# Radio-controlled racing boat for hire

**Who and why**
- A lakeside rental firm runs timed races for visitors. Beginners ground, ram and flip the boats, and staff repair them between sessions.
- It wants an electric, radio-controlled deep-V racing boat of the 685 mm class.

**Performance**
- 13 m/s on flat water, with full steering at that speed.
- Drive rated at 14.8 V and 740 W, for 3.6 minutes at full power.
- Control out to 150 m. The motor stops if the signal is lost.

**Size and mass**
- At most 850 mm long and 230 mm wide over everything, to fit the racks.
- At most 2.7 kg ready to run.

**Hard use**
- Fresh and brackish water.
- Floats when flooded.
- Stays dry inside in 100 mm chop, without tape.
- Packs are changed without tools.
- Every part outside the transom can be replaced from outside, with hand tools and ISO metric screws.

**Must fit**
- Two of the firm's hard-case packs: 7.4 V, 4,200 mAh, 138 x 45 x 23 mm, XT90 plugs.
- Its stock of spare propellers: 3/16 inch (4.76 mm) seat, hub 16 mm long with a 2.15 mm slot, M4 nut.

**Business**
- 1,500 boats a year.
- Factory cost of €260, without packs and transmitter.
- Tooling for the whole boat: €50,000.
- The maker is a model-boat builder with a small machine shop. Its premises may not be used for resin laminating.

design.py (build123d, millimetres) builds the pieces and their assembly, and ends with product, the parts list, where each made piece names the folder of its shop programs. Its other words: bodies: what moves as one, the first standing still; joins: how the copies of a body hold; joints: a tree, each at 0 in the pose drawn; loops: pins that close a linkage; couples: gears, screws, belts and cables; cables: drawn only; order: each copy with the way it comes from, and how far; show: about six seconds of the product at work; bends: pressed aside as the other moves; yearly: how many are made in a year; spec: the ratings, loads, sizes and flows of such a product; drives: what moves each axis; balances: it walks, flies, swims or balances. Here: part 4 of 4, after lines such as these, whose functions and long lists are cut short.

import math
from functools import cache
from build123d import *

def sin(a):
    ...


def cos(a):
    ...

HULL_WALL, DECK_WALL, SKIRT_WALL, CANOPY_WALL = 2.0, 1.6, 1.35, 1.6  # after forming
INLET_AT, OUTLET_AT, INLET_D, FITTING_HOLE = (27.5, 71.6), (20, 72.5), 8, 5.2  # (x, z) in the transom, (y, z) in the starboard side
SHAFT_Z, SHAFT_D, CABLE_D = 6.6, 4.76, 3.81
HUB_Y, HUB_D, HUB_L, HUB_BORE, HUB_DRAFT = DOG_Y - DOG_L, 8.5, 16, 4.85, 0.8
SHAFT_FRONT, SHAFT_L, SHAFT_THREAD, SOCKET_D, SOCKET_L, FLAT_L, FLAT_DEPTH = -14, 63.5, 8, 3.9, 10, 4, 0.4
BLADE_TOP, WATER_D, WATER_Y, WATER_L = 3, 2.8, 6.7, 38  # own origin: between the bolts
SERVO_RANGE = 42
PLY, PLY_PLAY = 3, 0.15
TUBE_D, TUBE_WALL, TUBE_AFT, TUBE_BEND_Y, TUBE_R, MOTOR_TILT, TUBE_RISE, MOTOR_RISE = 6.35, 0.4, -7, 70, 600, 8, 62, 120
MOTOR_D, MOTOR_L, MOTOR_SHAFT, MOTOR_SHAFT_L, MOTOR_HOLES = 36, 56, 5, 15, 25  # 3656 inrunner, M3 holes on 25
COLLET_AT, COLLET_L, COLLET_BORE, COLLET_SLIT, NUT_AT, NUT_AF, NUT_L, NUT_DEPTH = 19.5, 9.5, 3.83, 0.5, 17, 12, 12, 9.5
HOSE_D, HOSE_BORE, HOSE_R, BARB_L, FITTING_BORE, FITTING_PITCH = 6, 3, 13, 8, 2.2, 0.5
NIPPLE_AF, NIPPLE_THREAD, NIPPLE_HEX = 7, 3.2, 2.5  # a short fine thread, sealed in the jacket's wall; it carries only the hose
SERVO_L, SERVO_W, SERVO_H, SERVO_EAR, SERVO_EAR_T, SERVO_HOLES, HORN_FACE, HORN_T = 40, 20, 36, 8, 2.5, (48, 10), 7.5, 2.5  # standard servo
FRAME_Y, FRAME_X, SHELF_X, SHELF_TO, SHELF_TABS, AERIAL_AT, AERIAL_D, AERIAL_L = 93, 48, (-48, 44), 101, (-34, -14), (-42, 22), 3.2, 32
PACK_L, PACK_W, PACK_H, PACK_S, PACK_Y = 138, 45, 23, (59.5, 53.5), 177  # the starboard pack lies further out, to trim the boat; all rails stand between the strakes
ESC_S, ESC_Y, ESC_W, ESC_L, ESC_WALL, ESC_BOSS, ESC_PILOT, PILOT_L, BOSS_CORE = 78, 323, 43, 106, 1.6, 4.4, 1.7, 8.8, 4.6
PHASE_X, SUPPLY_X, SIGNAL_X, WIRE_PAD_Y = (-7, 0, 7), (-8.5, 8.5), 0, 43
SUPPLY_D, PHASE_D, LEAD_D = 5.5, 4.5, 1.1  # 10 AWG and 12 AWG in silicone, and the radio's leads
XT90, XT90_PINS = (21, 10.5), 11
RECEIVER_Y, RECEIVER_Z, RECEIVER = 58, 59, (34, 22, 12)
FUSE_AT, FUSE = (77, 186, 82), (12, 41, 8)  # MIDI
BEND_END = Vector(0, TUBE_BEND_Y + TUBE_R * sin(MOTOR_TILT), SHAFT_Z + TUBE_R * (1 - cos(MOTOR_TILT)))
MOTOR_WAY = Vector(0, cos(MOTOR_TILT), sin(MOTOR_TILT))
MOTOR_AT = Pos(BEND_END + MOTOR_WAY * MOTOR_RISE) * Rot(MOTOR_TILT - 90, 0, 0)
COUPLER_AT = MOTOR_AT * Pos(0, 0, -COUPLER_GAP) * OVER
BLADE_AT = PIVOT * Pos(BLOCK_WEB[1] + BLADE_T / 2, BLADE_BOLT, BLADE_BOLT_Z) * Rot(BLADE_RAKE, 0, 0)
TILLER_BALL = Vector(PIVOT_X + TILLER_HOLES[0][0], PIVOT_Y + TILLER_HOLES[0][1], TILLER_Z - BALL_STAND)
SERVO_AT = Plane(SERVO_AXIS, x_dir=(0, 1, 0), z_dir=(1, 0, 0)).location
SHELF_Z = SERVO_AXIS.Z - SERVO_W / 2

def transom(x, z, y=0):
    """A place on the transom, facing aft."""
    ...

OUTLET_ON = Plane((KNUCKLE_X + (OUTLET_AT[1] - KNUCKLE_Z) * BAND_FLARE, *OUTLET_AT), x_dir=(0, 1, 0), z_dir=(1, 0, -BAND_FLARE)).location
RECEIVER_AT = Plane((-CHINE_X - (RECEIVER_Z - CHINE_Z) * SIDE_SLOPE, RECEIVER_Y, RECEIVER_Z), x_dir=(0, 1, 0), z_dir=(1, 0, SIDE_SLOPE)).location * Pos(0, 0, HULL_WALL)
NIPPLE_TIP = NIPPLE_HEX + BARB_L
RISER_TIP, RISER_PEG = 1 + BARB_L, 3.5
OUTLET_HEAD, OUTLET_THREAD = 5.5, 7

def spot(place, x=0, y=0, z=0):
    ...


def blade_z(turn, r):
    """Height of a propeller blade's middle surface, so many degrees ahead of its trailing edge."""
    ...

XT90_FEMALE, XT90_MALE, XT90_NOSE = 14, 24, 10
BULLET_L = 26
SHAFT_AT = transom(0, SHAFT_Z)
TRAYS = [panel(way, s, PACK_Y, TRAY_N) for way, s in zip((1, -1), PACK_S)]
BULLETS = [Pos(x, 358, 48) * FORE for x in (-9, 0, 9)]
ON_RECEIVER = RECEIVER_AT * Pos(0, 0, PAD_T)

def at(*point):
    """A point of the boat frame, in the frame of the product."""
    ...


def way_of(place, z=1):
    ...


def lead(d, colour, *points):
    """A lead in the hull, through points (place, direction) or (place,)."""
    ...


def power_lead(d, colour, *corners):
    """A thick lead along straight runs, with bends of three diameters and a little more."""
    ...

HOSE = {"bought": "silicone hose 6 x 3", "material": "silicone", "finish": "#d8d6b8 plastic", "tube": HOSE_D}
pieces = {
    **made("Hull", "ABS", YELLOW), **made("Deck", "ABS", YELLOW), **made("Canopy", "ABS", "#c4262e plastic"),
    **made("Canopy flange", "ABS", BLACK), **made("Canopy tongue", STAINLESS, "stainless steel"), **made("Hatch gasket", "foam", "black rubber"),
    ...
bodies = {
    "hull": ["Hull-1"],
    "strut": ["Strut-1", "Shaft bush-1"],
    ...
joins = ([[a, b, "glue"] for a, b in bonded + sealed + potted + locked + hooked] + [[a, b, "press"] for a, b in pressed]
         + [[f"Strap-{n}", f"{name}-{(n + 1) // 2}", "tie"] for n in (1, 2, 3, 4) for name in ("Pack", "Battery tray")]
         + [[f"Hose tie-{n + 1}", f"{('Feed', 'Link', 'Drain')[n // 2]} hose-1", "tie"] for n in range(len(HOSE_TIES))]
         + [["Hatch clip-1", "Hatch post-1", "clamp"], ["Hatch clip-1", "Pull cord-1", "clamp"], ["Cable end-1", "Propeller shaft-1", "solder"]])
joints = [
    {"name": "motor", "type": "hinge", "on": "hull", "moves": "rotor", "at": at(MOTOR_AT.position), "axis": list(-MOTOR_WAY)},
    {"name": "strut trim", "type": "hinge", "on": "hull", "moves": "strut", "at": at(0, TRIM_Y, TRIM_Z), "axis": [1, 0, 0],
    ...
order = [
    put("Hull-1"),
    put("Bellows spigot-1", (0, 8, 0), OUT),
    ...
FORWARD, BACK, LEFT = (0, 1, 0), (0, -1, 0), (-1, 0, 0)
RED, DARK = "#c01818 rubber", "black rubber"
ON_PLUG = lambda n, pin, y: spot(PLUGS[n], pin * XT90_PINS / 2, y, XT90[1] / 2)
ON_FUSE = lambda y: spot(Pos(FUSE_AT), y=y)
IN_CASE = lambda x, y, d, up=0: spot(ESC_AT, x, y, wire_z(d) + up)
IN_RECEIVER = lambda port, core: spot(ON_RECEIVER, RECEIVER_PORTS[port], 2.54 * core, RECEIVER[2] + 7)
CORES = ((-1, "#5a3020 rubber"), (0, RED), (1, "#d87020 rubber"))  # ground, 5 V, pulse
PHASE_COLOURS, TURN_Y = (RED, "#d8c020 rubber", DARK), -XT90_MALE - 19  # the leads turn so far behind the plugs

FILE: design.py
# Rails and their loads:
#   14.8 V, 50 A (80 A peak): two 2S packs in series -> XT90 plugs -> 10 AWG leads, a 60 A fuse in the red one -> controller J1, J2;
#       racing packs have no board of their own: the controller holds the current to 80 A by its shunt, and to 50 A after two seconds;
#       it cuts the motor at 12 V, at 110 C by its thermistor, and when the pulse is lost; unplugging a pack is the stop
#   three phases, 41 A rms each: controller J3 to J5 -> 12 AWG leads -> 5.5 mm bullet plugs -> motor; no encoder or brake, back EMF is read on the same leads
#   12 V, 10 mA: the controller's regulator -> its three gate drivers
#   5 V, 2 A: the controller's step-down converter -> three-wire lead (with the throttle pulse) -> receiver -> three-wire lead -> servo (1.5 A stalled)
cables = [
    {"d": CABLE_D, "finish": "steel", "through": [["rotor", at(spot(COUPLER_AT, z=COLLET_AT)), list(-MOTOR_WAY)], ["hull", at(BEND_END), list(-MOTOR_WAY)],
                                                  ["hull", at(0, TUBE_BEND_Y, SHAFT_Z), list(BACK)], ["hull", at(0, TUBE_AFT, SHAFT_Z), list(BACK)],
                                                  ["propeller", at(0, SHAFT_FRONT - SOCKET_L, SHAFT_Z), list(BACK)]]},
    {"d": HOSE_D, "finish": HOSE["finish"], "through": [*(["hull", at(INLET_AT[0], -y, INLET_AT[1]), list(BACK)] for y in (NIPPLE_HEX + 0.3, NIPPLE_TIP)),
                                                       ["hull", at(26.5, -35, 79), list(BACK)],
                                                       *(["rudder", at(spot(BLADE_AT, z=BLADE_TOP + z)), way_of(BLADE_AT, -1)] for z in (RISER_TIP, 1.2))]},
    *[power_lead(SUPPLY_D, colour, *[spot(TRAYS[n], pin * XT90_PINS / 2, y, z) for y, z in ((PACK_L / 2, 11), (PACK_L / 2 + 18, 11), (PACK_L / 2 + 18, 46), (62, 46))],
                 ON_PLUG(n, pin, 39), ON_PLUG(n, pin, XT90_FEMALE)) for n in (0, 1) for pin, colour in ((1, RED), (-1, DARK))],
    power_lead(SUPPLY_D, DARK, ON_PLUG(0, -1, -XT90_MALE), ON_PLUG(0, -1, TURN_Y), ON_PLUG(1, 1, TURN_Y), ON_PLUG(1, 1, -XT90_MALE)),
    power_lead(SUPPLY_D, RED, ON_PLUG(0, 1, -XT90_MALE), ON_PLUG(0, 1, TURN_Y), ON_FUSE(-47), ON_FUSE(-FUSE[1] / 2)),
    power_lead(SUPPLY_D, RED, ON_FUSE(FUSE[1] / 2), ON_FUSE(42), IN_CASE(SUPPLY_X[1], -ESC_L / 2 - 56, SUPPLY_D, 44),
               IN_CASE(SUPPLY_X[1], -ESC_L / 2 - 19, SUPPLY_D, 40), *[IN_CASE(SUPPLY_X[1], y, SUPPLY_D) for y in (-ESC_L / 2 - 19, -WIRE_PAD_Y)]),
    power_lead(SUPPLY_D, DARK, ON_PLUG(1, -1, -XT90_MALE), ON_PLUG(1, -1, TURN_Y), (-73, 139, 80), (-73, 220, 80),
               *[IN_CASE(SUPPLY_X[0], y, SUPPLY_D) for y in (-ESC_L / 2 - 14, -WIRE_PAD_Y)]),
    *[power_lead(PHASE_D, colour, IN_CASE(x, WIRE_PAD_Y, PHASE_D), IN_CASE(x, ESC_L / 2 + 15 + 5 * n, PHASE_D), spot(plug, z=31 + 5 * n), spot(plug, z=BULLET_L / 2))
      for n, (x, plug, colour) in enumerate(zip(PHASE_X[::-1], BULLETS, PHASE_COLOURS))],
    *[lead(PHASE_D, colour, (spot(plug, z=-BULLET_L / 2), BACK), (spot(MOTOR_AT, plug.position.X, -9, MOTOR_L), -MOTOR_WAY)) for plug, colour in zip(BULLETS, PHASE_COLOURS)],
    *[lead(LEAD_D, colour, *[(IN_CASE(SIGNAL_X + k * LEAD_D, y, LEAD_D), BACK) for y in (-WIRE_PAD_Y, -ESC_L / 2 - 3)],
           *[((x, y, z + k * LEAD_D), way) for x, y, z, way in ((-68, 240, 51, BACK), (-71, 125, 53, BACK), (-65, 84, 54, BACK))],
           (IN_RECEIVER(1, k), way_of(RECEIVER_AT, -1))) for k, colour in CORES],
    *[lead(LEAD_D, colour, (spot(SERVO_AT, -SERVO_W / 2, 3 + k * LEAD_D, 2 - SERVO_H), BACK), ((-46, 31, 68 + k * LEAD_D), LEFT), ((-56, 50, 65 + k * LEAD_D), FORWARD),
           (IN_RECEIVER(0, k), way_of(RECEIVER_AT, -1))) for k, colour in CORES],
    lead(1, "grey rubber", (spot(ON_RECEIVER, -RECEIVER[0] / 2, 0, 6), BACK), ((-68, 24, 48),), ((-50, 22, 39), (1, 0, 0)), ((*AERIAL_AT, SHELF_Z - PLY - 2), (0, 0, 1)),
         ((*AERIAL_AT, SHELF_Z + AERIAL_L - PLY), (0, 0, 1))),
]

product = {
    "name": "Radio-controlled deep-V racing boat",
    "yearly": 1500,
    "pieces": pieces,
    "bodies": bodies,
    "joins": joins,
    "joints": joints,
    "loops": [{"between": ["pushrod", "rudder"], "type": "ball", "at": at(TILLER_BALL), "axis": [0, 0, 1]}],
    "couples": [{"follows": "propeller", "drive": "motor", "ratio": 1, "cable": True}],
    "bends": [["Bellows-1", "Pushrod-1"], ["Flex cable-1", "Propeller shaft-1"]],
    "drives": [{"joint": "motor", "by": ["Motor stator-1", "Motor rotor-1"], "rated": 0.24, "peak": 0.38, "speed": 132000},
               {"joint": "servo", "by": ["Servo case-1", "Servo output-1"], "rated": 0.45, "peak": 0.6, "speed": 350}],
    "balances": True,
    "cables": cables,
    "order": order,
    "show": [{"move": {"motor": 720}, "seconds": 1.2},
             {"move": {"motor": 1800, "servo": SERVO_RANGE}, "seconds": 1.3, "steady": True},
             {"move": {"motor": 3600, "servo": -SERVO_RANGE}, "seconds": 2.2, "steady": True},
             {"move": {"motor": 4680, "servo": 0}, "seconds": 1.3, "steady": True}],
    "spec": {
        "grams": 2100,
        "size": [205, 762, None], "volts": 14.8, "watts": 740, "run_hours": 0.06,
        "work": [{"drive": "servo", "by": "motor", "out": "rudder", "travel": 60, "newtons": 400, "rated": 600}],
        "loads": [{"on": "Propeller-1", "newtons": 30, "way": list(FORWARD), "at": at(spot(SHAFT_AT, -12 * sin(40), 12 * cos(40), blade_z(40, 12) - HUB_Y))},
                  *[{"on": "Rudder blade-1", "newtons": 70, "way": [way, 0, 0], "at": at(spot(BLADE_AT, 0, 5, -70))} for way in (1, -1)]],  # full helm at 13 m/s, each way
        "flows": [{"of": "water", "bar": 1.2, "in": at(spot(transom(*INLET_AT), z=-HULL_WALL)), "out": at(spot(OUTLET_ON, z=OUTLET_HEAD - 1)), "bore": 1.5}],
    },
}
